Hi, I'd like you to design a small guide robot for blind and partially sighted people: a friendly thing with a dog's face, on four mecanum wheels so that it can sidestep without turning the walker round. The walker holds a handle and feels which way it goes. It's for guided walks inside public buildings, and we'll build about 50 a year.

It has to keep up a walking pace of 1 m/s and run 1.5 hours on a charge. Count on a resting hand of 20 N on the handle all the time. It meets 1:12 ramps and door sills up to 13 mm, some bevelled and some square. If the walker slows down or stops short, it mustn't topple onto them. The hand height must set anywhere from 700 to 800 mm, and with the handle down the whole robot should stand under 700 mm. Keep it within 300 mm wide and 420 mm long. Feet swing in close behind it, so more than 280 mm back from its front end, anything low down has to stay within 100 mm of width. Staff carry it up stairs, so no more than 5.5 kg. It should notice obstacles all round, and ahead also those above and below knee height. The walker must be able to stop it from the handle within half a metre, and it must stay put on a 1:12 ramp when it's switched off.

We're an ordinary small robotics firm: saw, lathe, mill, printers and an electronics bench here, and outside suppliers for moulding, casting, sheet work, powder printing, extrusions, circuit boards, machining and coating.

---

## A tall handle on a light robot

The handle decides this design. I gave the parts a budget of 4 kg; counted up they come to about 4.58 kg, or 45 N, with the centre of mass an estimated 13 mm behind the wheels' middle and 164 mm up. The grip's bar is at 904 mm when fully raised. Load cases:

- 20 N down on the grip, on a 1:12 ramp (4.8°).
- A walker who lags and pulls backward. I estimate a snatch at up to 17 N.
- The robot and hand together, 65 N, on one small support.

## Keeping it on its feet

With axles 140 mm apart, the 80 mm wheels span 220 mm and stay within the 228 mm from the shell's front to the rear panel's outer face. The front wheels then lift at a backward pull of only 45 × 57 / 904 = 2.8 N, or 4.8 N with the hand's weight. Something must catch the robot.

| Option | Result | Verdict |
|---|---|---|
| Axles 200 mm apart, the most that the foot room allows | Lifts at 45 × 87 / 904 = 4.3 N, and nothing catches it | Needs a tail anyway |
| Handle hinged freely at its foot | A pull acts low and hardly tips the robot, but a resting hand has no support | Rejected |
| Tail rollers at the 420 mm limit, 261 mm behind the middle | Bends the tail 170 / 119 = 1.4 times as much; about 171 MPa even in 3 mm sheet, a thin margin under its yield of 190 | Rejected |
| Free tail rollers, 210 mm behind the middle | Catches it after 4.9° of lean | Chosen |
| Grip directly over the poles, 65 mm behind the middle | With the hand, an axle lifts on a 6° slope | Rejected |
| Grip 85 mm ahead of the poles | An axle lifts at about 10° | Chosen |
| One central pole | Strong enough, but a round tube turns in its slide under a sideways cue | Rejected |
| Two poles, 220 mm apart | Cannot twist; the camera fits between them | Chosen |

The rollers hang 12 mm off the floor. At the foot of a 1:12 ramp they need 140 / 12 = 11.7 mm, so the four wheels should keep driving there, though with only 0.3 mm to spare, which the first robot must confirm. Fold tolerance and tyre squash can use that up, and front wheels on a 13 mm sill lower the rollers by 13 mm, so they touch and unload the rear wheels. The gap has to be set anew with the larger wheels. Once the robot rests on them, tipping over blocked rollers takes (45 × 185 + 20 × 154) / 909 = 12.5 N. Before that, at about 10 N, the rear wheels should slip and let it roll toward the walker.

The tail is folded 3 mm aluminium, 80 mm wide, so it passes between the feet. It shares the rear motor brackets' eight M3 screws; the four holes nearest its bends are drilled after folding, which would pull them out of round. With all 65 N on one roller I estimate up to 180 MPa beside a nut in 2 mm sheet, a thin margin under the yield of 190. The third millimetre brings this to 180 × 2 / 3 = 120 MPa or less and adds half the weight again, about 30 g. The tail still needs a proof load.

## Wheels, motors and stopping

Bought mecanum wheels sit on 12 mm hexagon couplings. Each has a 12 V, 30:1 gearmotor. Opposed motors leave 12 mm between their tails.

- **Speed:** 305 rpm free at 11.1 V gives 1.28 m/s.
- **Starting up a 1:12 ramp at 1 m/s²:** (5.4 + 4.6) N × 0.04 m / 4 = 0.10 N m per wheel, against 0.3 rated and 0.6 at stall.
- **Holding 1 m/s on that ramp:** 0.054 N m before rolling losses. About 0.13 is left at 239 rpm.
- **Rocked back:** only the rear pair drives, at an estimated 0.26 N m each.

The wheel's centre overhangs the gearbox face by 32.5 mm, and the gearbox's own bush carries it. Bush wear stays open: the maker's side load limit must be checked against 65 / 2 = 33 N a wheel, as when the front wheels lift, and an outer bearing added if it falls short.

There is no holding brake. When stopped or switched off, relays connect each motor to a 10 ohm resistor, so the motors brake themselves.

## Handle, camera and lidar

Inner tubes of 15 × 1.5 mm slide 300 mm in poles of 20 × 1 mm. A 17 N pull puts 17 × 630 / 2 / 270 = 20 MPa into each pole at its socket. Each clamp should hold about 200 N, against 10 N from the hand. Turned plugs guide the tubes' feet; fully down, they stop 4 mm above the pole bolts.

The sockets sit in channels in the shell's sides, with folded plates behind them that carry the load to the chassis. They also carry a crossbar with the depth camera, which tilts 20° each way by hand. Disc springs hold it with about 0.3 N m; the camera's weight needs 0.02.

The lidar scans a plane about 250 mm up. The camera is meant to cover what lies above and below that plane ahead.

## Pieces for 50 robots a year

Moulds would not be repaid at this volume, so shapes come from sheet, tube and powder printing.

| Pieces | Material | Process | What it asks of the shape |
|---|---|---|---|
| Chassis, cradle, tail, shelf, backing plates | Aluminium 5052-H32, 2 mm; tail 3 mm | Laser; all but the shelf folded | 2 mm inside bends; 3 mm in the tail |
| Motor brackets | Mild steel S235, 2 mm | Laser, folded | One bend |
| Deck, front plate, rear panel | Acrylic, 5 and 3 mm | Laser | Flat; 4 mm holes for M3 |
| Shell, sockets, crossbar, collars, grip and lid, ears, muzzle | PA12 | Powder printing | Open hollows to empty; about 0.3 mm play |
| Eyes, nose | Resin | Resin printing | Supports on hidden faces |
| Poles, inner tubes | Aluminium 6063-T6 | Sawn, drilled | Stock tube |
| Sliders | Acetal | Turned | Round |
| Battery pads; pull tab | Foam; PET | Laser | Flat |
| Motor controller | FR4, four layers | Circuit board | Four posts |

Bought: wheels, couplings, gearmotors, tail rollers, lidar, camera, computer, converter, battery, speaker, switches and fasteners.

## Power and leads

The 11.1 V, 5 Ah pack holds 55 Wh. At 30 W that is 1.85 hours to empty, or about 1.5 with a fifth kept back. It lies low between the axles.

Motor leads rise through grommets to the controller. The stop button opens the relay circuit directly, so stopping does not depend on the computer. A second button must be held for motion. The grip's cord runs behind the left pole through two clips, then free to a third on the grip, and hangs in a loop when the handle is down. Leads to the rear panel have loops, so it can lie 100 mm away.

## Building and opening it

1. Bolt the brackets and tail under the chassis, then lift the motors in from below.
2. Add deck, controller, cradle, battery, and the shelf with its computer.
3. Build camera, crossbar and sockets as one bridge, slide it down into the shell, and screw it from outside.
4. Lower the shell and screw it from below. Fit wheels, poles and grip.
5. Plug the leads at the rear opening and close the panel last.

The battery comes out sideways between the left wheels once its plug and strap are undone. Motors drop out downward once their wheels are off.

## Against the brief

| Target | Verdict |
|---|---|
| 1 m/s | To be tested; 1.28 free |
| Sidestep without turning the walker | To be tested once the handle is sprung; as drawn, a sideways pull of 4.9 N lifts wheels |
| 1.5 hours | To be tested; 1.85 to empty by calculation |
| 20 N hand on 1:12 | Met standing: lifts at about 10°. Starts to be tested |
| Sills to 13 mm | Missed for square ones, which throw it forward. 6 mm at 0.3 m/s and bevelled 13 mm at 0.1 m/s to be tested. It needs larger wheels, on axles far enough apart to let the 46 mm battery out between them, to be sized with the drive and tail sums redone and tried on a square 13 mm sill, at some cost in weight and height; the camera must find each sill and slow the robot in time |
| Walker stops short | Brief pulls to be tested. Missed for a steady pull of about 10 N (8 N without the hand's weight) that follows it backward |
| Hand height 700 to 800 mm | Met as drawn: grip top 619 to 919. The sprung joints take room from the tubes, so their travel must be worked out again |
| Under 700 mm with handle down | Met: 634 as drawn; to be checked again with the larger wheels |
| 300 wide, 420 long | Met as drawn: 254 and 369; the larger wheels and side sensors must keep within both |
| Within 100 mm at the feet | Met as drawn: about 84 over the screw heads. The rear wheels end 249 mm back; larger ones must end within 280 |
| 5.5 kg | About 4.6 as drawn, over my own 4 kg budget; wheels, sensors and handle joints will add to it, so it is to be weighed with them |
| Obstacles all round | Missed: each socket hides about 17° from the lidar, and the leads beside them a little more. Distance sensors on each side must watch these gaps and those that the moved poles make; their places and leads have to be worked out together with the poles |
| Above and below knee height ahead | To be tested with the camera at each tilt |
| Stop within 0.5 m | To be tested; about 0.25 estimated |
| Stays put on 1:12 when off | To be tested: at rest only gear friction holds it, and must give 45 / 12 × 0.04 / 4 = 0.04 N m a wheel, or it needs brakes; on steeper slopes it creeps |

Without the hand's weight, a forward pull of 4.1 N or a sideways one of 4.9 N lifts wheels, and no roller catches those. The handle gives cues; nobody may lean on it. It must leave its fixed sockets, which stay for the camera, and stand above the roof on sprung joints straight below the grip, with more at the grip's ends to let it lean sideways, so that it gives way before these pulls, or the steady backward one, topple the robot. With the joints 220 mm up, they must still bear a resting hand on a 1:12 ramp, 20 N × 684 mm / 12 = 1.1 N m, and give way below 45 N × (83 − 164 / 12) / 604 × 384 mm = 2.0 N m with the handle down, so their setting, and a place clear of the camera's view, have to be worked out and tried on ramps; cues may feel softer.

The model that follows doesn't have the larger wheels, the distance sensors or the sprung handle yet, and each of them holds up its release.

design.py (build123d, millimetres) builds the pieces and their assembly, and ends with product, the parts list, where each made piece names the folder of its shop programs. Its other words: bodies: what moves as one, the first standing still; joins: how the copies of a body hold; joints: a tree, each at 0 in the pose drawn; holds_by: the pair that keeps a setting, or hand, or load; flexible: thin and springy; stops: copies that meet at the end of a range; rolls: how it runs on the floor; cables: drawn only; order: each copy with the way it comes from, and how far; show: about six seconds of the product at work; along: threaded on before the wire is fixed; in_place: wound, tied or threaded where it sits; carries: the load of its use; yearly: how many are made in a year; spec: the ratings, loads, sizes and flows of such a product; drives: what moves each axis. Part 1 of 3:

FILE: design.py
"""Guide robot with a dog's face on four mecanum wheels. The nose points to -Y; +X is the robot's own left."""

import math
from functools import cache

from build123d import *


SIDES = (1, -1)
UP, DOWN, FORE, AFT = (0, 0, 1), (0, 0, -1), (0, -1, 0), (0, 1, 0)
ON_BASE, UNDER_TOP = (Align.CENTER, Align.CENTER, Align.MIN), (Align.CENTER, Align.CENTER, Align.MAX)
M3_CLEAR, M4_CLEAR, TAPPING_CLEAR, TAPPING_PILOT = 3.4, 4.5, 3.2, 2.3
M3_FLATS, M4_FLATS, ACRYLIC_CLEAR = 5.5, 7, 4
INSERT_D, INSERT_L, INSERT_DEPTH = 4, 4, 5.5
CLINCH_HOLE = {3: 4.2, 4: 5.4}
LEAD_IN, GLUE_GAP, SLIP = 0.5, 0.3, 0.3
SHEET, BEND_R = 2, 2

# Stock 80 mm mecanum wheels: nine rollers at 45 degrees, the top ones forming an X; the lobes stay 1.6 inside the tread
WHEEL_R, WHEEL_W, TRACK, WHEELBASE = 40, 37, 197, 140
ROLLERS, ROLLER_SKEW, ROLLER_CIRCLE_R = 9, 45, 32.5
TYRE_L, TYRE_END_R = 37.8, 4.9
PIN_D, PIN_SEAT, PIN_PLAY = 2.5, 2.5, 0.1  # roller pin, shut in between the rings
ROLLER_PLAY, LOBE_R, LOBE_IN, LOBE_ROOT_R, LOBE_ROOT_AT, LOBE_LEAN = 0.3, 4.4, 1.7, 7.5, 23, 15
CAP_R, DRUM_R, RING_R, RING_T = 22.5, 24.3, 31.5, 2.6
DRUM_W, DRUM_WALL, HUB_WEB, RING_FLOOR_Z, RING_HOLE_R = 28, 1.9, 4, 9, 11
CAP_Z, CAP_FLOOR, CAP_WALL, CAP_RIBS = 11, 2, 1.5, 6
# name: side, end, hand, angle of the first roller
WHEELS = {"front left": (1, -1, 1, 5), "front right": (-1, -1, -1, 20), "rear left": (1, 1, -1, 15), "rear right": (-1, 1, 1, 10)}

# 37 mm gearmotor face: six M3 on a 31 circle, 12 bush, 6 shaft with a flat
MOTOR_X, MOTOR_OFFSET, MOTOR_PCD, GEARBOX_D, MOTOR_D = 66, 7, 31, 37, 33
GEARBOX_L, MOTOR_L, ENCODER_L, BUSH_D, BUSH_L = 22, 24, 14, 12, 6
SHAFT_D, SHAFT_L, SHAFT_FLAT, MOTOR_SOCKET_X, MOTOR_SOCKET_Z = 6, 21, 2.5, 12, 68
MOTOR_SCREW_ANGLES = (0, 60, 120, 180)
# 12 mm hexagon wheel coupling
COUPLING_D, COUPLING_L, COUPLING_BORE_L, HEX_AF, HEX_PLAY, HEX_L, SET_SCREW_Z = 15, 24, 15.5, 12, 0.1, 8, 4.5

# Chassis and what hangs under it
CHASSIS_Z, CHASSIS_W, CHASSIS_REAR, NOSE_W, NOSE_DROP = 84, 156, 104, 120, 54
BRACKET_W, BRACKET_FOOT, BRACKET_HOLE_IN, BRACKET_HOLE_Y = 42, 24, (8, 18), 14
BATTERY, PAD_T, STRAP_W, STRAP_T = (138, 46, 30), 2, 20, 1.5
CRADLE_Z, CRADLE_W, CRADLE_WINDOW, BATTERY_PLAY = 34, 86, (44, 20), 1
CRADLE_INSIDE = BATTERY[1] + 2 * PAD_T + BATTERY_PLAY
TAB_W, TAB_Y, TAB_LAP, TAB_L, TAB_EYE, TAB_T = 10, 16, 50, 28, 20, 0.5
GROMMET_HOLE, GROMMET_BORE, GROMMET_D, GROMMET_LIP = 12, 8, 16, 1.5
BATTERY_LEAD, BATTERY_SOCKET, BATTERY_PLUG = (-68, 15), (16, 14), (10.6, 14, 7)
INLET_SLOT, INLET_Y, INLET_X = (24, 5), -98, (-32, 0, 32)
CHASSIS_WINDOW = (64, 44)

# Anti-tip tail: two free rollers, one wheelbase behind the rear axle, that stay off the floor even at the foot of a 1:12 ramp
TAIL_GAP, TAIL_ROLLER_D, TAIL_ROLLER_W, TAIL_ROLLER_WALL = 12, 40, 13, 3
TAIL_SLEEVE_D, TAIL_SLEEVE_L, TAIL_END_PLAY, TAIL_WASHER_D, TAIL_WASHER_T = 6, 15, 0.5, 9, 0.8
TAIL_T, TAIL_BEND_R = 3, 3  # thicker than the other sheet: one roller may carry everything
TAIL_W, TAIL_FLANGE, TAIL_ROOT_H, TAIL_ROOT_R, TAIL_ARM_H, TAIL_END = 80, 23, 15, 7, 22, 7
TAIL_TIE_Y, TAIL_TIE_Z, TAIL_TIE_W, TAIL_TIE_R = 170, 16, 36, 2.5
TAIL_WINDOWS, TAIL_WINDOW_D, TAIL_WINDOW_PITCH, TAIL_WINDOW_AT, TAIL_WINDOW_SLOPE = 3, 16, 22, (142, 43), 17
TAIL_Y, TAIL_Z, TAIL_TOP = 1.5 * WHEELBASE, TAIL_GAP + TAIL_ROLLER_D / 2, CHASSIS_Z - SHEET

# Deck and front plate
DECK_T = 5
DECK_Z = CHASSIS_Z + SHEET
PLATE_W, PLATE_H, PLATE_T, PLATE_R, PLATE_Y, PLATE_Z = 134, 66, 3, 7, -114, 19

# Shell
SHELL_W, FRONT, REAR, ROOF, WALL = 200, -117, 108, 220, 3
RIM = DECK_Z + DECK_T
BROW_Z, BROW_SLOPE, CREASE_R, EDGE_R = 176, 52, 19, 16
LUG_X, LUG_W, LUG_H, LUG_T, LUG_R = 47.5, 17, 9, 7, 3  # a pair that carries the rear panel's upper screws
SHELL_BOSS, POST_X, POST_W, POST_DEPTH, POST_H, DOWEL_D = (72, -109.5), 92, 11, 7.5, 14, 4
PANEL_T, PANEL_INSET = 3, 1  # rear panel

# Face
EAR_X, EAR_ROOT, EAR_W, EAR_TIP_W, EAR_TIP_R, EAR_T = 45.5, (-88, 213), 58, 23, 10, 3
EAR_DROOP, EAR_R, EAR_SWEEP, EAR_NECK = 10, 70, 49, 3
EAR_TONGUE = 12
EYE_X, EYE_Z, EYE_D, EYE_H, PEG_D = 40, 150, 15, 6, 5
MUZZLE_Z, JOWL_X, JOWL_R, JOWL_H = 130.5, 10.5, 20, 14
SNOUT_W, SNOUT_H, SNOUT_SEAT, SNOUT_RISE = 13, 18, 7, 3.5

# Lidar
LIDAR_Y, LIDAR_Z, LIDAR_D, LIDAR_BASE_H, LIDAR_H, LIDAR_GAP = 15, 218, 76, 22, 41, 0.8
LIDAR_PCD = 56
WINDOW_Z, WINDOW_H, WINDOW_ARC, WINDOW_DEPTH, WINDOW_TURN = 27.5, 8.5, 116, 1.2, 40
COLLAR_T, COLLAR_H, COLLAR_ARC = 3, 3, 45
LIDAR_LEAD_Z, LIDAR_SLOT_Y, REAR_SLOT_X, REAR_SLOT_Y, LEAD_SLOT = 227, -47, 82, 97, (15, 7)

# Pole sockets, cheeks and the tilting crossbar
POLE_X, POLE_Y, POLE_D, POLE_BOLT_Z = 110, 65, 20, 211
SOCKET_W, SOCKET_Z, SOCKET_TOP = 30, 122, 274.5
SOCKET_X = POLE_X - SOCKET_W / 2
SIDE_SCREW_Y, SIDE_SCREW_Z = 27.5, 119
CHEEK_IN, CHEEK_OUT, CHEEK_Z, CHEEK_TOP, CHEEK_WALL, CHEEK_BEVEL = 74, 98, 268.5, 303, 6, 9
TILT_Z, TILT, STOP_R, STOP_D, STOP_L, JOURNAL_D = 287, 20, 11, 5, 4.5, 7.9  # pivot and stops
WASHER_D, WASHER_T, KEEPER_D, KEEPER_T = 16, 1.6, 12, 1  # M8 washers on the journal and a large M4 washer on its end
# Three DIN 2093 C16 disc springs in series: 125 N as fitted, 90 to 150 N over 0.3 mm of scatter or creep either way
DISCS, DISC_D, DISC_HOLE, DISC_T, DISC_FREE, DISC_STACK = 3, 16, 8.2, 0.4, 0.9, 2
BAR_T, BAR_LUG_IN, BAR_LUG_STEP, BAR_LUG_H, BAR_LUG_TOP, BAR_LUG_R = 4, 59, 68, 9, 18, 14
BAR_BACK_W, BAR_BACK_T, PIVOT_NUT_X = 105, 6, 69
WING_Y, WING_Z, SOCKET_SCREW_Y, SOCKET_SCREW_Z, RIB = 31, 130, 23, (140, 192), 2.5  # each socket's rear wing and front rib
BACKING_W, BACKING_H, BACKING_FOOT, FOOT_SCREW_X, FOOT_SCREW_Y, BACKING_WINDOW = 70, 112, 25, 73, 29, (28, 72)
BACKING_X, WING_T = SOCKET_X - WALL - SHEET, SHELL_W / 2 - SOCKET_X

# Depth camera
CAMERA_W, CAMERA_H, CAMERA_DEPTH, CAMERA_Y, CAMERA_HOLES = 124, 29, 26, 33, 95
GLASS_W, GLASS_H, LENS_D, LENS_X, PORT_X, PORT_Y = 113, 19, 7, (-47.5, -12, 12, 47.5), -38, 54
PROJECTOR_X, PROJECTOR = 10.5, (17, 12)
ANGLE_PLUG, PLUG_Z, PLUG_TAIL = (41, 11, 11), 260, 50

# Telescopic handle
POLE_Z, POLE_L, POLE_WALL, TUBE_D, TUBE_WALL, TUBE_L, TRAVEL = 130, 440, 1, 15, 1.5, 390, 300
SLEEVE_L, SLEEVE_PLAY, CLAMP_D, CLAMP_SKIRT, CLAMP_H, CLAMP_EAR, CLAMP_SLIT, CLAMP_EARS_W = 45, 0.4, 26, 20, 15, 14, 3.5, 20
TUBE_BAND_H, CLAMP_ROOT_R = 10, 4
BAND_H, BAND_RELIEF, BAND_ROOT_Y, CATCH_D, CATCH_H, CATCH_ANGLE = 14, 1.5, 8, 4, 0.7, 45
SLIDER_D, SLIDER_H, SLIDER_SPIGOT, SLIDER_SPIGOT_D, SLIDER_BORE, SLIDER_PIN_D, SLIDE_PLAY = 17.7, 8, 16, 11.8, 6, 2, 0.3
POLE_TOP = POLE_Z + POLE_L
TUBE_Z = POLE_TOP - SLEEVE_L
# The grip's arms reach forward, so that a hand's weight falls between the axles
GRIP_REACH, GRIP_BEND, GRIP_W, GRIP_H, GRIP_R, GRIP_WALL, LEG_D, LEG_L = 85, 18, 30, 30, 11, 2.5, 21, 4
GRIP_Z = POLE_TOP + CLAMP_H + TRAVEL + LEG_L
LID_L, GRIP_SPLIT, LID_SCREW_X, GRIP_BOLT_Z, GRIP_BOLT_SEAT = 182, 9, 42, 15, 10
STOP_X, HOLD_X, BUTTON_SEAT, GUARD_R, GUARD_H, BUZZER_X, CONNECTOR, CONNECTOR_X = -78, 0, 5, 13, 15, 24, (11, 13.5, 4.5), 66
RING_NUT_D, RING_NUT_SLOT = 19, (2, 1)  # the stop button's slotted ring nut, whose tube key fits between the grip's walls
# The grip cord runs outside the left leg, through three P-clips
CORD_D, P_CLIP_W, P_CLIP_T, P_CLIP_OFFSET, CORD_BOSS_D, CORD_BOSS_Y, CORD_PILOT = 4, 9.5, 1, 8, 9, 19.5, 8
SOCKET_CLIP_Z, COLLAR_CLIP_DROP, GRIP_CLIP_DROP, GRIP_CORD_Y = 264, 10, 8, -48

# Electronics
BOARD, BOARD_Y, BOARD_T, BOARD_R, BOARD_HOLES, BOARD_POST = (100, 110), 5, 1.6, 3, (90, 86), 14
BOARD_Z = CHASSIS_Z + BOARD_POST
# The fuse and the sockets for the rear panel and the grip stand behind the shelf, in reach of the rear opening
FUSE_AT = (-36, 50.5)
SOCKETS = {"battery": (-45, 26), "panel": (-23, 55), "converter": (-45, -22), "grip": (30, 55), "host": (45, -10),
           **{name: (side * MOTOR_SOCKET_X, end * 42) for name, (side, end, _, _) in WHEELS.items()}}
PILLARS, PILLAR_H = (116, 72), 50
SHELF_Z = RIM + PILLAR_H
SHELF_W, SHELF_FRONT, SHELF_REAR, SHELF_WINDOW, SHELF_GROMMETS = 144, -80, 44, (66, 50), ((-60, -20), (60, -10))
COMPUTER, COMPUTER_Y, COMPUTER_HOLES, COMPUTER_POST = (100, 80), -5, (86, 58), 8  # Jetson Nano carrier: four M2.5 at 86 x 58
COMPUTER_Z = SHELF_Z + COMPUTER_POST
USB_A, USB_C, XT30 = (12, 4.5), (8.25, 2.4), (10.2, 5.2)  # standard plug sections: USB-A, USB-C, XT30
SPRING_GRIP = 0.04
USB_LEAD_D, CLIP_L, CLIP_RISE = 4, 14, 4.5
SHELF_CLIP, BACKING_CLIP = (55.5, 15), (91, 166)
USB_PORTS = {"camera": (-18, 14), "speaker": (0, 14), "lidar": (0, 5.5)}
CONVERTER, CONVERTER_AT, CONVERTER_HOLES = (46, 26, 16), (-20, -64), 56
ADAPTER, ADAPTER_Y, ADAPTER_Z, ADAPTER_HOLES = (20, 18, 9), 74, 212, 28  # under the roof, so that the lidar's lead stays with the shell
SWITCH_X, JACK_X, SWITCH_Z, SPEAKER_X, SPEAKER_Z, SPEAKER_D, SPEAKER_HOLES = -33, -58, 122, 52, 178, 32, 42
VENT_SLOT, VENT_X, VENT_Z = (56, 4), -30, (170, 178, 186, 194, 202)


def grid(across, along, centre=(0, 0)):
    return [(centre[0] + i * across / 2, centre[1] + j * along / 2) for j in SIDES for i in SIDES]


def polar(radius, angle):
    return radius * math.cos(math.radians(angle)), radius * math.sin(math.radians(angle))


def aim(point, way):
    """A place whose +Z points along way."""
    return Plane(origin=point, z_dir=way).location


def flank(side, x, y, z):
    """A place on one side of the robot, with +Z outward and +Y up."""
    return Plane(origin=(side * x, y, z), x_dir=(0, side, 0), z_dir=(side, 0, 0)).location


def facing(x, y, z):
    """A place with +Z toward the nose and +Y up."""
    return Plane.XZ.location * Pos(x, z, -y)


def backward(x, y, z):
    """A place with +Z toward the tail and +Y up."""
    return Plane(origin=(x, y, z), x_dir=(-1, 0, 0), z_dir=AFT).location


def outline(*corners):
    """A face through corners (x, y) or (x, y, radius)."""
    face = Face(Wire.make_polygon([(c[0], c[1], 0) for c in corners]))
    for x, y, radius in (c for c in corners if len(c) == 3):
        face = face.fillet_2d(radius, [face.vertices().sort_by_distance((x, y, 0))[0]])
    return face if face.normal_at().Z > 0 else -face


def turned(*corners):
    """A solid of revolution about Z through corners (r, z) or (r, z, radius)."""
    return Solid.revolve(Plane.XZ * outline(*corners), 360, Axis.Z)


def bore(d, depth):
    """A cutter for a hole from z = 0 downward, with its lead-in."""
    return turned((0, 0), (d / 2 + LEAD_IN, 0), (d / 2, -LEAD_IN), (d / 2, -depth), (0, -depth))


def peg(d, length):
    """A peg from z = 0 downward, with its lead-in."""
    return turned((0, 0), (d / 2, 0), (d / 2, LEAD_IN - length), (d / 2 - LEAD_IN, -length), (0, -length))


BRACKET_SCREWS = [(side * (MOTOR_X - inward), end * WHEELBASE / 2 + j * BRACKET_HOLE_Y) for side, end, _, _ in WHEELS.values() for inward in BRACKET_HOLE_IN for j in SIDES]
TAIL_BOLTS = [(x, y) for x, y in BRACKET_SCREWS if y > 0]
FOOT_SCREWS = [(side * FOOT_SCREW_X, POLE_Y + j * FOOT_SCREW_Y) for side in SIDES for j in SIDES]
CHASSIS_GROMMETS = [*grid(2 * MOTOR_SOCKET_X, WHEELBASE), BATTERY_LEAD]
SHELL_SCREWS = [(side * SHELL_BOSS[0], SHELL_BOSS[1]) for side in SIDES]
SHELL_DOWELS = [(side * POST_X, REAR - POST_DEPTH / 2) for side in SIDES]
PANEL_SCREWS = [(side * x, z) for x, z in ((LUG_X, ROOF + LUG_H / 2 - 0.5), (POST_X, RIM + POST_H / 2)) for side in SIDES]
LIDAR_SCREWS = [(x, LIDAR_Y + y) for x, y in (polar(LIDAR_PCD / 2, 45 + 90 * k) for k in range(4))]
CONVERTER_SCREWS = [(CONVERTER_AT[0] + side * CONVERTER_HOLES / 2, CONVERTER_AT[1]) for side in SIDES]
ADAPTER_SCREWS = [(side * ADAPTER_HOLES / 2, ADAPTER_Y) for side in SIDES]
COMPUTER_SCREWS = grid(*COMPUTER_HOLES, (0, COMPUTER_Y - 6))
NOSE_Y = PLATE_Y + PLATE_T


# ---------------------------------------------------------------- wheels, bought complete with cap and coupling: Z is the axle, pointing outward


def roller_place(hand, k=0):
    """Roller k of a wheel; its +Z runs along the pin toward the wheel's outer side."""
    return Rot(0, 0, k * 360 / ROLLERS) * Pos(ROLLER_CIRCLE_R, 0, 0) * Rot(-hand * ROLLER_SKEW, 0, 0)


LOBE_FACE = TYRE_L / 2 + ROLLER_PLAY


def make_roller_tyre():
    """Its crown keeps the wheel's envelope round; drawn as one with its hard core"""
    end, hole = TYRE_L / 2, (PIN_D + PIN_PLAY) / 2
    with BuildPart() as tyre:
        with BuildSketch(Plane.XZ):
            with BuildLine():
                ThreePointArc((TYRE_END_R, -end), (WHEEL_R - ROLLER_CIRCLE_R, 0), (TYRE_END_R, end))
                Polyline((TYRE_END_R, end), (hole, end), (hole, -end), (TYRE_END_R, -end))
            make_face()
        revolve(axis=Axis.Z)
    return tyre.part


def make_roller_pin():
    with BuildPart() as pin:
        Cylinder(PIN_D / 2, 2 * (LOBE_FACE + PIN_SEAT))
    return pin.part


@cache
def lobed_ring(hand):
    """A ring with a spigot for the hub's drum and nine leaning lobes, each with a blind seat for a pin: what both sides of a wheel share."""
    face, spigot, shoulder = WHEEL_W / 2, DRUM_R - DRUM_WALL - SLIP / 2, DRUM_W / 2
    dish = turned((RING_HOLE_R, RING_FLOOR_Z), (spigot - LEAD_IN, RING_FLOOR_Z), (spigot, RING_FLOOR_Z + LEAD_IN), (spigot, shoulder), (DRUM_R + 1, shoulder),
                  (RING_R, face - RING_T, 0.8), (RING_R, face, 1.2), (RING_HOLE_R, face))
    hollow = turned((0, CAP_Z), (CAP_R - 2, CAP_Z), (CAP_R - 2, face - 4.5), (CAP_R, face - 2.5), (CAP_R, face), (WHEEL_R, face), (WHEEL_R, WHEEL_W), (0, WHEEL_W))
    tip = (roller_place(hand) * Pos(-LOBE_IN, 0, LOBE_FACE + 0.6)).position
    root = Vector(*polar(LOBE_ROOT_AT, hand * LOBE_LEAN), face)
    long = (tip - root).length
    taper = math.degrees(math.asin((LOBE_ROOT_R - LOBE_R) / long))
    with BuildPart() as lobe:
        with BuildSketch(Plane.XZ):
            with BuildLine():
                crown = CenterArc((0, long), LOBE_R, taper, 90 - taper)
                Polyline(crown @ 1, (0, 0), (LOBE_ROOT_R / math.cos(math.radians(taper)), 0), crown @ 0)
            make_face()
        revolve(axis=Axis.Z)
    room = turned((0, -LOBE_FACE), (TYRE_END_R + 0.6, -LOBE_FACE), (WHEEL_R - ROLLER_CIRCLE_R + 2.6, 0, 40), (TYRE_END_R + 0.6, LOBE_FACE), (0, LOBE_FACE))
    with BuildPart() as lobes:
        with Locations(*[Rot(0, 0, k * 360 / ROLLERS) * aim(root, tip - root) for k in range(ROLLERS)]):
            add(lobe.part)
        with Locations(*[roller_place(hand, k) for k in range(ROLLERS)]):
            add(room, mode=Mode.SUBTRACT)
        Cylinder(DRUM_R + SLIP, shoulder + 1, align=ON_BASE, mode=Mode.SUBTRACT)
    with BuildPart() as ring:
        add(dish)
        add(lobes.part)
        add(hollow, mode=Mode.SUBTRACT)
        with Locations(*[roller_place(hand, k) for k in range(ROLLERS)]):
            Cylinder(PIN_D / 2, LOBE_FACE + PIN_SEAT, align=ON_BASE, mode=Mode.SUBTRACT)
    return ring.part


def inner_ring(hand):
    """Stands turned over about X, and is open round the coupling."""
    blank = lobed_ring(hand)
    with BuildPart() as ring:
        add(blank)
        Cylinder(CAP_R - 3, CAP_Z, align=ON_BASE, mode=Mode.SUBTRACT)
    return ring.part


def make_outer_ring_a():
    return lobed_ring(1)


def make_outer_ring_b():
    return lobed_ring(-1)


def make_inner_ring_a():
    return inner_ring(1)


def make_inner_ring_b():
    return inner_ring(-1)


def make_hub():
    """The black drum under the rollers; its socket takes the 12 mm hexagon coupling."""
    end, inside, web, mouth, boss = DRUM_W / 2, DRUM_R - DRUM_WALL, HUB_WEB / 2, 0.5 - HUB_WEB / 2 - HEX_L, HEX_AF / 2 + 4
    drum = turned((M4_CLEAR / 2, mouth), (boss, mouth), (boss, -web), (inside, -web), (inside, 0.4 - end), (inside + 0.4, -end), (DRUM_R, -end), (DRUM_R, end), (inside + 0.4, end),
                  (inside, end - 0.4), (inside, web), (6, web), (6, CAP_Z), (M4_CLEAR / 2, CAP_Z))
    with BuildPart() as hub:
        add(drum)
        with BuildSketch(Plane.XY.offset(-web)):
            RegularPolygon((HEX_AF - HEX_PLAY + SLIP) / 2, 6, major_radius=False)
        extrude(amount=-HEX_L, mode=Mode.SUBTRACT)
        chamfer(hub.faces().filter_by(Plane.XY).filter_by(lambda f: abs(f.center().Z - mouth) < 0.01)[0].inner_wires()[0].edges(), LEAD_IN)
    return hub.part


def make_hub_cap():
    """A ribbed dish that lines the outer ring."""
    rim, high = CAP_R - 0.2, WHEEL_W / 2 - CAP_Z - 0.2
    dish = turned((M4_CLEAR / 2, 0), (rim - 2 - LEAD_IN, 0), (rim - 2, LEAD_IN), (rim - 2, high - 4.1), (rim, high - 2.1), (rim, high), (rim - CAP_WALL, high), (rim - CAP_WALL, high - 1.5),
                  (rim - 2 - CAP_WALL, high - 3.5), (rim - 2 - CAP_WALL, CAP_FLOOR), (6, CAP_FLOOR), (6, high - 1, 0.8), (4, high - 1), (4, CAP_FLOOR), (M4_CLEAR / 2, CAP_FLOOR))
    with BuildPart() as rib:
        with BuildSketch(Plane.XZ):
            Polygon((5, 1), (rim - 3, 1), (rim - 3, CAP_FLOOR + 1), (5, high - 2), align=None)
        extrude(amount=1, both=True)
    with BuildPart() as cap:
        add(dish)
        with PolarLocations(0, CAP_RIBS):
            add(rib.part)
    return cap.part


def make_coupling():
    """Takes the 6 mm motor shaft from z = 0; M4 through the hexagon for the wheel screw."""
    r, hole = COUPLING_D / 2, SHAFT_D / 2
    blank = turned((hole + 0.3, 0), (r - LEAD_IN, 0), (r, LEAD_IN), (r, COUPLING_L - 1.5), (r - 1.5, COUPLING_L), (2, COUPLING_L),
                   (2, COUPLING_BORE_L + 0.3), (hole, COUPLING_BORE_L), (hole, 0.3))
    with BuildPart() as coupling:
        add(blank)
        with BuildSketch(Plane.XY.offset(COUPLING_L - HEX_L)):
            Circle(COUPLING_D)
            RegularPolygon((HEX_AF - HEX_PLAY) / 2, 6, major_radius=False, mode=Mode.SUBTRACT)
        extrude(amount=HEX_L, mode=Mode.SUBTRACT)
        with Locations(Pos(0, 0, SET_SCREW_Z) * Rot(-90, 0, 0)):
            Cylinder(2, COUPLING_D, align=ON_BASE, mode=Mode.SUBTRACT)
    return coupling.part


def make_tail_roller():
    """A stock plain-bore wheel, dished on both sides; it turns on a steel sleeve that is longer than its hub."""
    r, tread, hub, hole = TAIL_ROLLER_D / 2, TAIL_ROLLER_W / 2, (TAIL_SLEEVE_L - TAIL_END_PLAY) / 2, (TAIL_SLEEVE_D + SLIP) / 2
    boss, rim, web = hole + TAIL_ROLLER_WALL, r - TAIL_ROLLER_WALL, TAIL_ROLLER_WALL / 2
    half = [(hole, hub - LEAD_IN), (hole + LEAD_IN, hub), (boss, hub), (boss, web, 1), (rim, web, 1), (rim, tread), (r, tread, 2)]
    body = turned(*half, *[(c[0], -c[1], *c[2:]) for c in reversed(half)])
    with BuildPart() as roller:
        add(body)
    return roller.part


MOTOR_HOLES = [(x, MOTOR_OFFSET + y) for x, y in (polar(MOTOR_PCD / 2, 60 * k) for k in range(6))]
MOTOR_SCREWS = [MOTOR_HOLES[angle // 60] for angle in MOTOR_SCREW_ANGLES]


def make_gearmotor():
    """Gearbox, can and encoder cap, with the keyed six-pole socket on top."""
    can, tail = -GEARBOX_L - MOTOR_L, -GEARBOX_L - MOTOR_L - ENCODER_L
    case = turned((0, 0), (GEARBOX_D / 2, 0, 0.6), (GEARBOX_D / 2, -GEARBOX_L, 0.6), (MOTOR_D / 2, -GEARBOX_L), (MOTOR_D / 2, can), (MOTOR_D / 2 + 0.5, can),
                  (MOTOR_D / 2 + 0.5, tail, 2), (0, tail))
    with BuildPart() as motor:
        with Locations((0, MOTOR_OFFSET)):
            add(case)
        Cylinder(BUSH_D / 2, BUSH_L, align=ON_BASE)
        chamfer(motor.edges().sort_by(Axis.Z)[-1], LEAD_IN)
        with Locations((0, MOTOR_SOCKET_Z - WHEEL_R - 4, MOTOR_SOCKET_X - MOTOR_X)):
            Box(14, 8, 5)
        with Locations((0, 0, BUSH_L)):
            Cylinder(SHAFT_D / 2 + 0.01, BUSH_L + 10, align=UNDER_TOP, mode=Mode.SUBTRACT)
        with Locations(*MOTOR_HOLES):
            Cylinder(1.5, 4.5, align=UNDER_TOP, mode=Mode.SUBTRACT)
    return motor.part


def make_motor_shaft():
    with BuildPart() as shaft:
        with Locations((0, 0, -9.9)):
            Cylinder(SHAFT_D / 2 - 0.01, SHAFT_L + 9.9, align=ON_BASE)
        chamfer(shaft.edges().sort_by(Axis.Z)[-1], 0.4)
        with Locations((0, SHAFT_FLAT + 1, BUSH_L + 1.5)):
            Box(SHAFT_D, 2, SHAFT_L, align=ON_BASE, mode=Mode.SUBTRACT)
    return shaft.part


# ---------------------------------------------------------------- sheet pieces


def angle_section(top, bottom, leg):
    """An L of sheet in a YZ plane: the web lies on z = 0 from bottom to top, where the leg turns down."""
    inner = top - math.copysign(SHEET, top - bottom)
    return outline((bottom, 0), (inner, 0, BEND_R), (inner, -leg), (top, -leg), (top, SHEET, BEND_R + SHEET), (bottom, SHEET))


BRACKET_TOP = CHASSIS_Z - WHEEL_R


def bracket_face(top):
    """The motor bracket's web, drawn up to top; the motor drops out of its slot with the coupling on."""
    with BuildSketch() as face:
        with Locations((0, MOTOR_OFFSET)):
            Circle(BRACKET_W / 2)
            Rectangle(BRACKET_W, top - MOTOR_OFFSET, align=(Align.CENTER, Align.MIN))
        with Locations((0, -BRACKET_W / 2)):
            SlotCenterToCenter(BRACKET_W, BUSH_D + SLIP, rotation=90, mode=Mode.SUBTRACT)
        with Locations(*MOTOR_SCREWS):
            Circle(M3_CLEAR / 2, mode=Mode.SUBTRACT)
    return face.sketch


def make_motor_bracket():
    section, face = Plane.YZ * angle_section(BRACKET_TOP, -BRACKET_W, BRACKET_FOOT), bracket_face(BRACKET_TOP + 1)
    with BuildPart() as bracket:
        extrude(section, BRACKET_W, both=True)
        extrude(face, BRACKET_W, both=True, mode=Mode.INTERSECT)
        with Locations(*[aim((j * BRACKET_HOLE_Y, BRACKET_TOP, -inward), AFT) for inward in BRACKET_HOLE_IN for j in SIDES]):
            Cylinder(M3_CLEAR / 2, SHEET, align=UNDER_TOP, mode=Mode.SUBTRACT)
    return bracket.part


def chassis_face(front):
    """The chassis seen from above, drawn forward to front."""
    w, n = CHASSIS_W / 2, NOSE_W / 2
    with BuildSketch() as face:
        add(outline((-n, front), (n, front), (n, NOSE_Y + 10, 3), (w, NOSE_Y + 19, 6), (w, CHASSIS_REAR, 5), (-w, CHASSIS_REAR, 5), (-w, NOSE_Y + 19, 6), (-n, NOSE_Y + 10, 3)))
        RectangleRounded(*CHASSIS_WINDOW, 8, mode=Mode.SUBTRACT)
        with Locations(*BRACKET_SCREWS, *FOOT_SCREWS, *grid(*PILLARS)):
            Circle(M3_CLEAR / 2, mode=Mode.SUBTRACT)
        with Locations(*grid(*BOARD_HOLES)):
            Circle(CLINCH_HOLE[3] / 2, mode=Mode.SUBTRACT)
        with Locations(*CHASSIS_GROMMETS):
            Circle(GROMMET_HOLE / 2, mode=Mode.SUBTRACT)
        with Locations(*[(x, INLET_Y) for x in INLET_X]):
            SlotOverall(*INLET_SLOT, mode=Mode.SUBTRACT)
    return face.sketch


def make_chassis():
    section, face = Plane.YZ * angle_section(NOSE_Y, CHASSIS_REAR + 1, NOSE_DROP), chassis_face(NOSE_Y - 1)
    with BuildPart() as chassis:
        extrude(section, CHASSIS_W, both=True)
        extrude(face, NOSE_DROP + 1, both=True, mode=Mode.INTERSECT)
    return chassis.part


CRADLE_H = CHASSIS_Z - CRADLE_Z
CRADLE_WINDOW_X = BATTERY[0] / 4 - 3


def make_cradle():
    """A hat section that hangs the battery between the axles."""
    inside, outside, big = CRADLE_INSIDE / 2, CRADLE_INSIDE / 2 + SHEET, BEND_R + SHEET
    half = [(outside, 0, big), (outside, CRADLE_H - SHEET, BEND_R), (CRADLE_W / 2, CRADLE_H - SHEET), (CRADLE_W / 2, CRADLE_H), (inside, CRADLE_H, big), (inside, SHEET, BEND_R)]
    section = Plane.YZ * outline(*half, *[(-c[0], *c[1:]) for c in reversed(half)])
    with BuildPart() as cradle:
        extrude(section, BATTERY[0] / 2, both=True)
        with BuildSketch(Plane.XZ):
            with Locations(*[(side * CRADLE_WINDOW_X, CRADLE_H / 2) for side in SIDES]):
                RectangleRounded(*CRADLE_WINDOW, 5)
        extrude(amount=CRADLE_W, both=True, mode=Mode.SUBTRACT)
        with Locations(*[(x, y, CRADLE_H) for x, y in grid(*PILLARS)]):
            Hole(M3_CLEAR / 2, SHEET)
    return cradle.part


def tail_arm(bottom, top):
    """One arm of the tail seen from the side, over the motor and down to the roller; its tie is drawn down to bottom, its flange up to top."""
    front, root = (WHEELBASE - BRACKET_W) / 2, (WHEELBASE + BRACKET_W) / 2
    tie_front, tie_rear, end = TAIL_TIE_Y - TAIL_TIE_W / 2, TAIL_TIE_Y + TAIL_TIE_W / 2, TAIL_Y + TAIL_END
    over_motor, shoulder, low = TAIL_TOP - TAIL_ROOT_H, TAIL_TOP - TAIL_BEND_R - TAIL_T - TAIL_ROOT_R, TAIL_Z - TAIL_END
    with BuildSketch() as face:
        add(outline((front, top), (front, over_motor, 3), (root - 10, over_motor, 10), (root, shoulder - TAIL_ARM_H, 10), (tie_front, low, TAIL_TIE_R), (tie_front, bottom),
                    (tie_rear, bottom), (tie_rear, low, TAIL_TIE_R), (end, low, 5), (end, TAIL_Z + TAIL_END, 5), (root, shoulder, TAIL_ROOT_R), (root, top)))
        with Locations((TAIL_Y, TAIL_Z)):
            Circle(M4_CLEAR / 2, mode=Mode.SUBTRACT)
        with Locations(Pos(*TAIL_WINDOW_AT) * Rot(0, 0, -TAIL_WINDOW_SLOPE)):
            with GridLocations(TAIL_WINDOW_PITCH, 1, TAIL_WINDOWS, 1):
                Circle(TAIL_WINDOW_D / 2, mode=Mode.SUBTRACT)
    return face.sketch


def make_tail():
    """A hat section, cut away to two arms and their tie; its flanges lie under the rear motor brackets' feet and share their bolts."""
    inside, outside, big = TAIL_W / 2 - TAIL_T, TAIL_W / 2, TAIL_BEND_R + TAIL_T
    half = [(outside, TAIL_TIE_Z, big), (outside, TAIL_TOP - TAIL_T, TAIL_BEND_R), (outside + TAIL_FLANGE, TAIL_TOP - TAIL_T), (outside + TAIL_FLANGE, TAIL_TOP),
            (inside, TAIL_TOP, big), (inside, TAIL_TIE_Z + TAIL_T, TAIL_BEND_R)]
    section, arm = Plane.XZ * outline(*half, *[(-c[0], *c[1:]) for c in reversed(half)]), Plane.YZ * tail_arm(TAIL_TIE_Z - 1, TAIL_TOP + 1)
    with BuildPart() as tail:
        extrude(section, TAIL_Y + TAIL_END + 1, dir=AFT)
        extrude(arm, TAIL_W, both=True, mode=Mode.INTERSECT)
        with Locations(*[(x, y, TAIL_TOP) for x, y in TAIL_BOLTS]):
            Hole(M3_CLEAR / 2, TAIL_T)
    return tail.part


def backing_face(bottom):
    """The backing plate's web, with y = 0 on the deck, drawn down to bottom."""
    w = BACKING_W / 2
    with BuildSketch() as face:
        add(outline((-w, bottom), (w, bottom), (w, BACKING_H, 8), (-w, BACKING_H, 8)))
        with Locations(*[(j * y, z - RIM) for j in SIDES for y, z in ((SIDE_SCREW_Y, SIDE_SCREW_Z), *[(SOCKET_SCREW_Y, z) for z in SOCKET_SCREW_Z])]):
            Circle(CLINCH_HOLE[4] / 2, mode=Mode.SUBTRACT)
        with Locations((0, BACKING_H / 2 + 4)):
            RectangleRounded(*BACKING_WINDOW, 8, mode=Mode.SUBTRACT)
    return face.sketch


def make_backing_plate():
    """Ties a pole socket to the chassis; one blank serves both sides."""
    section, face = Plane.YZ * angle_section(0, BACKING_H + 1, BACKING_FOOT), backing_face(-1)
    with BuildPart() as plate:
        extrude(section, BACKING_W, both=True)
        extrude(face, BACKING_FOOT + 1, both=True, mode=Mode.INTERSECT)
        with Locations(*[aim((j * FOOT_SCREW_Y, SHEET, FOOT_SCREW_X - BACKING_X), AFT) for j in SIDES]):
            Cylinder(CLINCH_HOLE[3] / 2, SHEET, align=UNDER_TOP, mode=Mode.SUBTRACT)
    return plate.part


def make_shelf():
    """Narrowed at the rear, where the backing plates' feet come down past it."""
    half = [(SHELF_W / 2, SHELF_FRONT, 6), (SHELF_W / 2, 8, 6), (PILLARS[0] / 2 + 6, 22, 6), (PILLARS[0] / 2 + 6, SHELF_REAR, 5)]
    with BuildPart() as shelf:
        with BuildSketch():
            add(outline(*half, *[(-c[0], *c[1:]) for c in reversed(half)]))
            with Locations((0, COMPUTER_Y - 6)):
                RectangleRounded(*SHELF_WINDOW, 8, mode=Mode.SUBTRACT)
            with Locations(*grid(*PILLARS)):
                Circle(M3_CLEAR / 2, mode=Mode.SUBTRACT)
            with Locations(*COMPUTER_SCREWS, *CONVERTER_SCREWS):
                Circle(CLINCH_HOLE[3] / 2, mode=Mode.SUBTRACT)
            with Locations(*SHELF_GROMMETS):
                Circle(GROMMET_HOLE / 2, mode=Mode.SUBTRACT)
        extrude(amount=SHEET)
    return shelf.part


def make_deck():
    w = SHELL_W / 2
    with BuildPart() as deck:
        with BuildSketch():
            add(outline((-w, FRONT, EDGE_R), (w, FRONT, EDGE_R), (w, REAR + PANEL_T, 3), (-w, REAR + PANEL_T, 3)))
            RectangleRounded(*CHASSIS_WINDOW, 8, mode=Mode.SUBTRACT)
            with Locations(*BRACKET_SCREWS):
                Circle(3.25, mode=Mode.SUBTRACT)
            with Locations(*FOOT_SCREWS, *grid(*PILLARS), *SHELL_SCREWS):
                Circle(ACRYLIC_CLEAR / 2, mode=Mode.SUBTRACT)
            with Locations(*grid(*BOARD_HOLES)):
                Circle(CLINCH_HOLE[3] / 2 + 0.15, mode=Mode.SUBTRACT)
            with Locations(*SHELL_DOWELS):
                Circle(DOWEL_D / 2 + SLIP, mode=Mode.SUBTRACT)
            with Locations(*CHASSIS_GROMMETS):
                Circle(GROMMET_D / 2 + 0.5, mode=Mode.SUBTRACT)
            with Locations(*[(x, INLET_Y) for x in INLET_X]):
                SlotOverall(*INLET_SLOT, mode=Mode.SUBTRACT)
        extrude(amount=DECK_T)
    return deck.part


def make_front_plate():
    with BuildPart() as plate:
        with BuildSketch():
            RectangleRounded(PLATE_W, PLATE_H, PLATE_R)
        extrude(amount=PLATE_T)
    return plate.part


def make_rear_panel():
    """Drawn as seen from inside, with y = 0 on the floor; two tabs rise behind the roof lugs."""
    w, top = SHELL_W / 2 - PANEL_INSET, ROOF - PANEL_INSET
    half = [(w, RIM), (w, top, EDGE_R - PANEL_INSET), (LUG_X + LUG_W / 2, top, 1), (LUG_X + LUG_W / 2, ROOF + LUG_H, LUG_R), (LUG_X - LUG_W / 2, ROOF + LUG_H, LUG_R), (LUG_X - LUG_W / 2, top, 1)]
    with BuildPart() as panel:
        with BuildSketch():
            add(outline(*half, *[(-c[0], *c[1:]) for c in reversed(half)]))
            with Locations(*PANEL_SCREWS, *[(SPEAKER_X + side * SPEAKER_HOLES / 2, SPEAKER_Z) for side in SIDES]):
                Circle(ACRYLIC_CLEAR / 2, mode=Mode.SUBTRACT)
            with Locations((SWITCH_X, SWITCH_Z)):
                Rectangle(19.2, 12.9, mode=Mode.SUBTRACT)  # cut-out for a 21 x 15 rocker switch
            with Locations((JACK_X, SWITCH_Z)):
                Circle(4.1, mode=Mode.SUBTRACT)  # for the M8 charge jack
            with Locations(*[(VENT_X, z) for z in VENT_Z]):
                SlotOverall(*VENT_SLOT, mode=Mode.SUBTRACT)
            with Locations((SPEAKER_X, SPEAKER_Z)):
                Circle(2.5, mode=Mode.SUBTRACT)
                with PolarLocations(9, 6):
                    Circle(2.5, mode=Mode.SUBTRACT)
        extrude(amount=PANEL_T)
    return panel.part


# ---------------------------------------------------------------- shell and face


def shell_body(inset):
    """The shell as one solid, or with inset the room in it, which is open below and behind."""
    lean, past = math.radians(BROW_SLOPE), bool(inset)
    brow_top = FRONT + (ROOF - BROW_Z) / math.tan(lean)
    profile = outline((FRONT + inset, RIM - past), (REAR + past, RIM - past), (REAR + past, ROOF - inset), (brow_top + inset * math.tan(lean / 2), ROOF - inset, CREASE_R - inset),
                      (FRONT + inset, BROW_Z - inset * math.tan(math.pi / 4 - lean / 2), CREASE_R - inset))
    with BuildPart() as body:
        extrude(Plane.YZ * profile, SHELL_W / 2 - inset, both=True)
        fillet([e for f in body.faces().filter_by(Plane.YZ) for e in f.edges() if e.center().Z > RIM + 1 and e.center().Y < REAR - 1], EDGE_R - inset)
    return body.part


def ear_place(side):
    return Pos(side * EAR_X, *EAR_ROOT) * Rot(EAR_DROOP, 0, 0)


SHELL_INSERTS = [*[aim((x, y, RIM), DOWN) for x, y in SHELL_SCREWS], *[aim((x, y, ADAPTER_Z), DOWN) for x, y in ADAPTER_SCREWS], *[aim((x, REAR, z), AFT) for x, z in PANEL_SCREWS]]


def make_shell():
    skin, room = shell_body(0), shell_body(WALL)
    insert, dowel, peg_hole = bore(INSERT_D, INSERT_DEPTH), peg(DOWEL_D, DECK_T - 1), bore(PEG_D + GLUE_GAP, WALL)
    seat_r, half = (LIDAR_D + 2 * SLIP) / 2, (SOCKET_W + SLIP) / 2
    collar = Solid.revolve(Plane.XZ * outline((seat_r, -1), (seat_r + COLLAR_T, -1), (seat_r + COLLAR_T, COLLAR_H, 1), (seat_r + LEAD_IN, COLLAR_H), (seat_r, COLLAR_H - LEAD_IN)), COLLAR_ARC, Axis.Z)
    with BuildPart() as fittings:
        for side in SIDES:
            with Locations(flank(side, SOCKET_X - WALL, POLE_Y, SOCKET_Z - WALL)):
                Box(BACKING_W, ROOF, 10, align=(Align.CENTER, Align.MIN, Align.MIN))
                with Locations(*[(j * SIDE_SCREW_Y, SIDE_SCREW_Z - SOCKET_Z + WALL) for j in SIDES]):
                    Cylinder(5, 10, align=ON_BASE)
            with Locations(ear_place(side) * Pos(0, EAR_TONGUE / 2, -EAR_T / 2)):
                Box(EAR_W + 2 * WALL, EAR_TONGUE + 2 * WALL, EAR_T + 2 * WALL)
        with Locations(*[(x, y - 1, RIM) for x, y in SHELL_SCREWS]):
            Box(9, 11, 10, align=ON_BASE)
        with Locations(*[(x, y, RIM) for x, y in SHELL_DOWELS]):
            Box(POST_W, POST_DEPTH, POST_H, align=ON_BASE)
        with Locations((0, LIDAR_Y, LIDAR_Z - WALL)):
            Cylinder(seat_r + WALL, 2 * WALL, align=ON_BASE)
        with Locations(*[(x, y, ADAPTER_Z) for x, y in ADAPTER_SCREWS]):
            Cylinder(4.5, ROOF - ADAPTER_Z, align=ON_BASE)
        add(room, mode=Mode.INTERSECT)
    with BuildPart() as shell:
        add(skin)
        add(room, mode=Mode.SUBTRACT)
        add(fittings.part)
        with Locations(*[(x, y, RIM) for x, y in SHELL_DOWELS]):
            add(dowel)
        with Locations(*[Pos(0, LIDAR_Y, ROOF) * Rot(0, 0, 45 + 90 * k - COLLAR_ARC / 2) for k in range(4)]):
            add(collar)
        with BuildSketch(Plane.XZ.offset(-REAR)):
            with Locations(*[(side * LUG_X, ROOF) for side in SIDES]):
                add(outline((-LUG_W / 2, -1), (LUG_W / 2, -1), (LUG_W / 2, LUG_H, LUG_R), (-LUG_W / 2, LUG_H, LUG_R)))
        extrude(amount=LUG_T)
        with Locations((0, LIDAR_Y, LIDAR_Z)):
            Cylinder(seat_r, ROOF - LIDAR_Z, align=ON_BASE, mode=Mode.SUBTRACT)
        with BuildSketch(Plane.XY.offset(ROOF + 1)):
            with Locations(*LIDAR_SCREWS):
                Circle(M3_CLEAR / 2)
            with Locations((0, LIDAR_SLOT_Y)):
                SlotOverall(*LEAD_SLOT, rotation=90)
            with Locations(*[(side * REAR_SLOT_X, REAR) for side in SIDES]):  # open to the rear, so that the camera's lead and the grip cord lift out with their plugs
                SlotOverall(2 * (REAR - REAR_SLOT_Y) + LEAD_SLOT[0], LEAD_SLOT[1], rotation=90)
        extrude(amount=-3 * WALL, mode=Mode.SUBTRACT)
        for side in SIDES:
            with Locations(flank(side, SOCKET_X, POLE_Y, 0)):
                with Locations(*[(j * SIDE_SCREW_Y, SIDE_SCREW_Z) for j in SIDES], *[(side * SOCKET_SCREW_Y, z) for z in SOCKET_SCREW_Z]):
                    Cylinder(M4_CLEAR / 2, 12, mode=Mode.SUBTRACT)
            # The socket slides down a channel: its rib in the groove at the front, its wing in the recess at the rear
            for y0, y1, z, deep in ((-half, half, SOCKET_Z, WING_T + 1), (-half - RIB, 0, SOCKET_Z, RIB + SLIP / 2), (0, WING_Y + SLIP, WING_Z - SLIP, WING_T + 1)):
                with Locations((side * (SOCKET_X + deep / 2), POLE_Y + (y0 + y1) / 2, z)):
                    Box(deep, y1 - y0, ROOF - z, align=ON_BASE, mode=Mode.SUBTRACT)
            with Locations(ear_place(side) * Pos(0, EAR_TONGUE, -EAR_T / 2)):
                Box(EAR_W + GLUE_GAP, 2 * EAR_TONGUE, EAR_T + GLUE_GAP, align=(Align.CENTER, Align.MAX, Align.CENTER), mode=Mode.SUBTRACT)
            with Locations(facing(side * EYE_X, FRONT, EYE_Z), facing(side * JOWL_X, FRONT, MUZZLE_Z)):
                add(peg_hole, mode=Mode.SUBTRACT)
        with Locations(*SHELL_INSERTS):
            add(insert, mode=Mode.SUBTRACT)
    return shell.part

def make_ear():
    """A curled flap along -Y, whose straight root is glued into a slot of the brow."""
    arc = lambda radius, angle: (-EAR_NECK - polar(radius, angle)[1], polar(radius, angle)[0] - EAR_R)
    tip, over = arc(EAR_R, EAR_SWEEP), EAR_SWEEP + 5
    chord = Plane(origin=(0, -EAR_NECK, 0), x_dir=(1, 0, 0)).rotated((EAR_SWEEP / 2, 0, 0))
    long = math.hypot(tip[0] + EAR_NECK, tip[1])
    plan = chord * outline((-EAR_W / 2, 2 * EAR_TONGUE), (-EAR_W / 2, 0), (-EAR_TIP_W / 2, -long, EAR_TIP_R), (EAR_TIP_W / 2, -long, EAR_TIP_R), (EAR_W / 2, 0), (EAR_W / 2, 2 * EAR_TONGUE))
    with BuildPart() as ear:
        with BuildSketch(Plane.YZ):
            with BuildLine():
                ThreePointArc(*[arc(EAR_R, a) for a in (0, over / 2, over)])
                Line(arc(EAR_R, over), arc(EAR_R - EAR_T, over))
                ThreePointArc(*[arc(EAR_R - EAR_T, a) for a in (over, over / 2, 0)])
                Polyline((-EAR_NECK, -EAR_T), (EAR_TONGUE - LEAD_IN, -EAR_T), (EAR_TONGUE, LEAD_IN - EAR_T), (EAR_TONGUE, -LEAD_IN), (EAR_TONGUE - LEAD_IN, 0), (-EAR_NECK, 0))
            make_face()
        extrude(amount=EAR_W, both=True)
        extrude(plan, EAR_W, both=True, mode=Mode.INTERSECT)
    return ear.part


def dome(radius, height):
    ball = (radius**2 + height**2) / (2 * height)
    with BuildPart() as cap:
        with BuildSketch(Plane.XZ):
            with BuildLine():
                RadiusArc((radius, 0), (0, height), -ball)
                Polyline((0, height), (0, 0), (radius, 0))
            make_face()
        revolve(axis=Axis.Z)
    return cap.part


def make_eye():
    ball, stem = dome(EYE_D / 2, EYE_H), peg(PEG_D, WALL)
    with BuildPart() as eye:
        add(ball)
        add(stem)
    return eye.part


def make_muzzle():
    jowl, stem = dome(JOWL_R, JOWL_H), peg(PEG_D, WALL)
    with BuildPart() as muzzle:
        with Locations(Pos(JOWL_X, 0), Pos(-JOWL_X, 0) * Rot(0, 0, 180)):
            add(jowl)
            add(stem)
        with BuildSketch(Plane.XY.offset(SNOUT_SEAT)):
            Ellipse((SNOUT_W + GLUE_GAP) / 2, (SNOUT_H + GLUE_GAP) / 2)
        extrude(amount=JOWL_H, mode=Mode.SUBTRACT)
    return muzzle.part


def make_nose():
    with BuildPart() as nose:
        with BuildSketch(Plane.XY.offset(SNOUT_RISE)):
            Ellipse(SNOUT_W / 2, SNOUT_H / 2)
            split(bisect_by=Plane.YZ)
        revolve(axis=Axis((0, 0, SNOUT_RISE), (0, -1, 0)), revolution_arc=180)
        with BuildSketch():
            Ellipse(SNOUT_W / 2, SNOUT_H / 2)
        extrude(amount=SNOUT_RISE)
    return nose.part


# ---------------------------------------------------------------- mast: Z runs along the pole, from the floor


def cord_boss(z):
    """Where a P-clip bears, behind a pole."""
    return backward(0, CORD_BOSS_Y, z)


def socket(side):
    """A pole socket with its cheek, and the rib and wing that hold it in the shell's side; drawn for the left, mirrored for the right."""
    r, flat, inner, outer = SOCKET_W / 2, SOCKET_X - POLE_X, CHEEK_IN - POLE_X, CHEEK_OUT - POLE_X
    pole_bore, bearing = bore(POLE_D + SLIP, SOCKET_TOP - POLE_Z), bore(JOURNAL_D + SLIP, CHEEK_WALL)
    cheek = Plane.XZ * outline((inner, CHEEK_Z), (outer, CHEEK_Z), (outer, CHEEK_TOP - CHEEK_BEVEL, 2), (outer - CHEEK_BEVEL, CHEEK_TOP, 2), (inner, CHEEK_TOP, 2))
    shell_side = Plane.XZ * outline((flat - EDGE_R, SOCKET_Z), (flat + WING_T, SOCKET_Z), (flat + WING_T, ROOF, EDGE_R), (flat - EDGE_R, ROOF))
    swing = TILT - math.degrees(SLIP / 2 / STOP_R)
    stop_slot = Face(Edge.make_three_point_arc(*[polar(STOP_R, a - 90) for a in (-swing, 0, swing)]).offset_2d((STOP_D + SLIP) / 2))
    with BuildPart() as tongues:
        with BuildSketch(Plane.YZ.offset(flat)):
            add(outline((-r, SOCKET_Z), (-r - RIB, SOCKET_Z + RIB), (-r - RIB, ROOF), (-r, ROOF)))
        extrude(amount=RIB)
        with BuildSketch(Plane.YZ.offset(flat)):
            add(outline((r, WING_Z), (WING_Y, WING_Z, 1), (WING_Y, ROOF), (r, ROOF)))
            with Locations(*[(SOCKET_SCREW_Y, z) for z in SOCKET_SCREW_Z]):
                Circle(M4_CLEAR / 2, mode=Mode.SUBTRACT)
        extrude(amount=WING_T)
        extrude(shell_side, 2 * WING_Y, both=True, mode=Mode.INTERSECT)
    with BuildPart() as part:
        with BuildSketch(Plane.XY.offset(SOCKET_Z)):
            Circle(r)
            Rectangle(r, SOCKET_W, align=(Align.MAX, Align.CENTER))
        extrude(amount=SOCKET_TOP - SOCKET_Z)
        chamfer(part.edges().filter_by(Plane.XY).filter_by(lambda e: e.center().X > flat + 1 and e.center().Z < POLE_Z), LEAD_IN)
        extrude(cheek, r, both=True)
        add(tongues.part)
        with Locations((inner + CHEEK_WALL, 0, SOCKET_TOP)):
            Box(SOCKET_W, SOCKET_W - 2 * CHEEK_WALL, SOCKET_W, align=(Align.MIN, Align.CENTER, Align.MIN), mode=Mode.SUBTRACT)
        with Locations((0, 0, SOCKET_TOP)):
            add(pole_bore, mode=Mode.SUBTRACT)
        with Locations(aim((0, 0, POLE_BOLT_Z), FORE)):
            Cylinder(M4_CLEAR / 2, SOCKET_W + 1, mode=Mode.SUBTRACT)
        with Locations(aim((inner, 0, TILT_Z), (-1, 0, 0))):
            add(bearing, mode=Mode.SUBTRACT)
        with BuildSketch(Plane.YZ.offset(inner)):
            with Locations((0, TILT_Z)):
                add(stop_slot)
        extrude(amount=STOP_L - WASHER_T + LEAD_IN, mode=Mode.SUBTRACT)
        if side > 0:
            with Locations(cord_boss(SOCKET_CLIP_Z)):
                Cylinder(CORD_BOSS_D / 2, CORD_PILOT, align=UNDER_TOP)
                Cylinder(TAPPING_PILOT / 2, CORD_PILOT, align=UNDER_TOP, mode=Mode.SUBTRACT)
        else:
            mirror(about=Plane.YZ, mode=Mode.REPLACE)
    return part.part


def make_left_socket():
    return socket(1)


def make_right_socket():
    return socket(-1)


BAR_END = CHEEK_IN - WASHER_T
DISC_X = CHEEK_IN + CHEEK_WALL + WASHER_T
JOURNAL_END = DISC_X + DISC_STACK
CAMERA_BACK = CAMERA_Y + CAMERA_DEPTH


def make_crossbar():
    """The camera's shelf and back, between two rounded lugs; the origin is on the tilt axis.

    A journal passes through each cheek. The left one carries the washers and springs, and its length sets their force; the right one floats endwise.
    """
    under, front, back = CHEEK_Z - TILT_Z, -SOCKET_W / 2, CAMERA_BACK - POLE_Y
    lug = [(BAR_LUG_IN, under), (BAR_END, under), (BAR_END, BAR_LUG_TOP + 1), (BAR_LUG_STEP, BAR_LUG_TOP + 1), (BAR_LUG_STEP, BAR_LUG_H), (BAR_LUG_IN, BAR_LUG_H, 3)]
    stop, journal = peg(STOP_D, STOP_L), peg(JOURNAL_D, JOURNAL_END - BAR_END)
    arch = Plane.YZ * outline((front, under - STOP_D), (-front, under - STOP_D), (-front, BAR_LUG_TOP, BAR_LUG_R), (front, BAR_LUG_TOP, BAR_LUG_R))
    with BuildPart() as bar:
        with Locations((0, front, under)):
            Box(2 * BAR_END, SOCKET_W, BAR_T, align=(Align.CENTER, Align.MIN, Align.MIN))
        with BuildSketch(Plane.XZ.offset(-back)):
            add(outline((-BAR_BACK_W / 2, under), (BAR_BACK_W / 2, under), (BAR_BACK_W / 2, 8, 5), (-BAR_BACK_W / 2, 8, 5)))
            with Locations(*[(side * CAMERA_HOLES / 2, 0) for side in SIDES]):
                Circle(M4_CLEAR / 2, mode=Mode.SUBTRACT)
        extrude(amount=-BAR_BACK_T)
        for side in SIDES:
            extrude(Plane.XZ.offset(-back) * outline(*[(side * c[0], *c[1:]) for c in lug]), -front - back, dir=AFT)
        extrude(arch, CHEEK_IN, both=True, mode=Mode.INTERSECT)
        for side in SIDES:
            with Locations(aim((side * BAR_END, 0, -STOP_R), (-side, 0, 0))):
                add(stop)
            with Locations(aim((side * BAR_END, 0, 0), (-side, 0, 0))):
                add(journal)
            with BuildSketch(Plane(flank(side, BAR_LUG_IN, 0, 0))):
                RegularPolygon((M4_FLATS + SLIP) / 2, 6, major_radius=False)  # pocket for an M4 locknut
            extrude(amount=PIVOT_NUT_X - BAR_LUG_IN, mode=Mode.SUBTRACT)
            with Locations(flank(side, JOURNAL_END, 0, 0)):
                Cylinder((4 + SLIP) / 2, JOURNAL_END - BAR_LUG_IN, align=UNDER_TOP, mode=Mode.SUBTRACT)
        with Locations((PORT_X, front, under)):
            Box(13, 2 * (PORT_Y - POLE_Y - front + 3.5), BAR_T, align=ON_BASE, mode=Mode.SUBTRACT)
    return bar.part


def make_camera():
    """Drawn from its back (z = 0) to its face."""
    with BuildPart() as camera:
        with BuildSketch():
            SlotOverall(CAMERA_W, CAMERA_H)
        extrude(amount=CAMERA_DEPTH)
        chamfer(camera.edges().group_by(Axis.Z)[-1], 3.5, 9, reference=camera.faces().sort_by(Axis.Z)[-1])
        fillet(camera.edges().group_by(Axis.Z)[0], 5.5)
        with BuildSketch(Plane.XY.offset(CAMERA_DEPTH)):
            SlotOverall(GLASS_W, GLASS_H)
        extrude(amount=-1.5, mode=Mode.SUBTRACT)
        with Locations(*[(side * CAMERA_HOLES / 2, 0) for side in SIDES]):
            Cylinder(2, 5, align=ON_BASE, mode=Mode.SUBTRACT)
        with BuildSketch(Plane.XZ.offset(CAMERA_H / 2)):
            with Locations((PORT_X, CAMERA_BACK - PORT_Y)):
                SlotOverall(USB_C[0], USB_C[1] - SPRING_GRIP)
        extrude(amount=-7, mode=Mode.SUBTRACT)
    return camera.part


def make_camera_glass():
    with BuildPart() as glass:
        with BuildSketch():
            SlotOverall(GLASS_W, GLASS_H)
            with Locations(*[(x, 0) for x in LENS_X]):
                Circle(LENS_D / 2, mode=Mode.SUBTRACT)
        extrude(amount=1.5)
        with BuildSketch(Plane.XY.offset(1.5)):
            with Locations((PROJECTOR_X, 0)):
                RectangleRounded(*PROJECTOR, 4)
        extrude(amount=-0.3, mode=Mode.SUBTRACT)
    return glass.part


def make_camera_lens():
    body = turned((0, 0), (LENS_D / 2, 0), (LENS_D / 2, 1.4), (2.4, 1.4), (1.8, 0.6), (0, 1))
    with BuildPart() as lens:
        add(body)
    return lens.part


def make_camera_plug():
    """An angled USB-C plug, with its origin under the port."""
    long, wide, high = ANGLE_PLUG
    tail = turned((0, 0), (5, 0), (3.5, PLUG_TAIL - long + 6, 2), (0, PLUG_TAIL - long + 6))
    rise = TILT_Z - CAMERA_H / 2 - PLUG_Z
    with BuildPart() as plug:
        with Locations((6 - long / 2, 0, 0)):
            Box(long, wide, high)
        fillet(plug.edges(), 2)
        with Locations(aim((7 - long, 0, 0), (-1, 0, 0))):
            add(tail)
        Box(11, 6, rise, align=ON_BASE)
        with BuildSketch(Plane.XY.offset(rise)):
            SlotOverall(*USB_C)
        extrude(amount=6.5)
    return plug.part


def make_lidar_base():
    r = LIDAR_D / 2
    body = turned((0, 0), (r - LEAD_IN, 0), (r, LEAD_IN), (r, 8), (r - 0.8, LIDAR_BASE_H, 0.8), (10.05, LIDAR_BASE_H), (10.05, 10), (0, 10))
    with BuildPart() as base:
        add(body)
        with Locations(aim((0, 2 - r, LIDAR_LEAD_Z - LIDAR_Z), FORE)):
            Cone(4, 3, 7, align=ON_BASE)
        with PolarLocations(LIDAR_PCD / 2, 4, 45):
            Cylinder(1.5, 6, align=ON_BASE, mode=Mode.SUBTRACT)
    return base.part
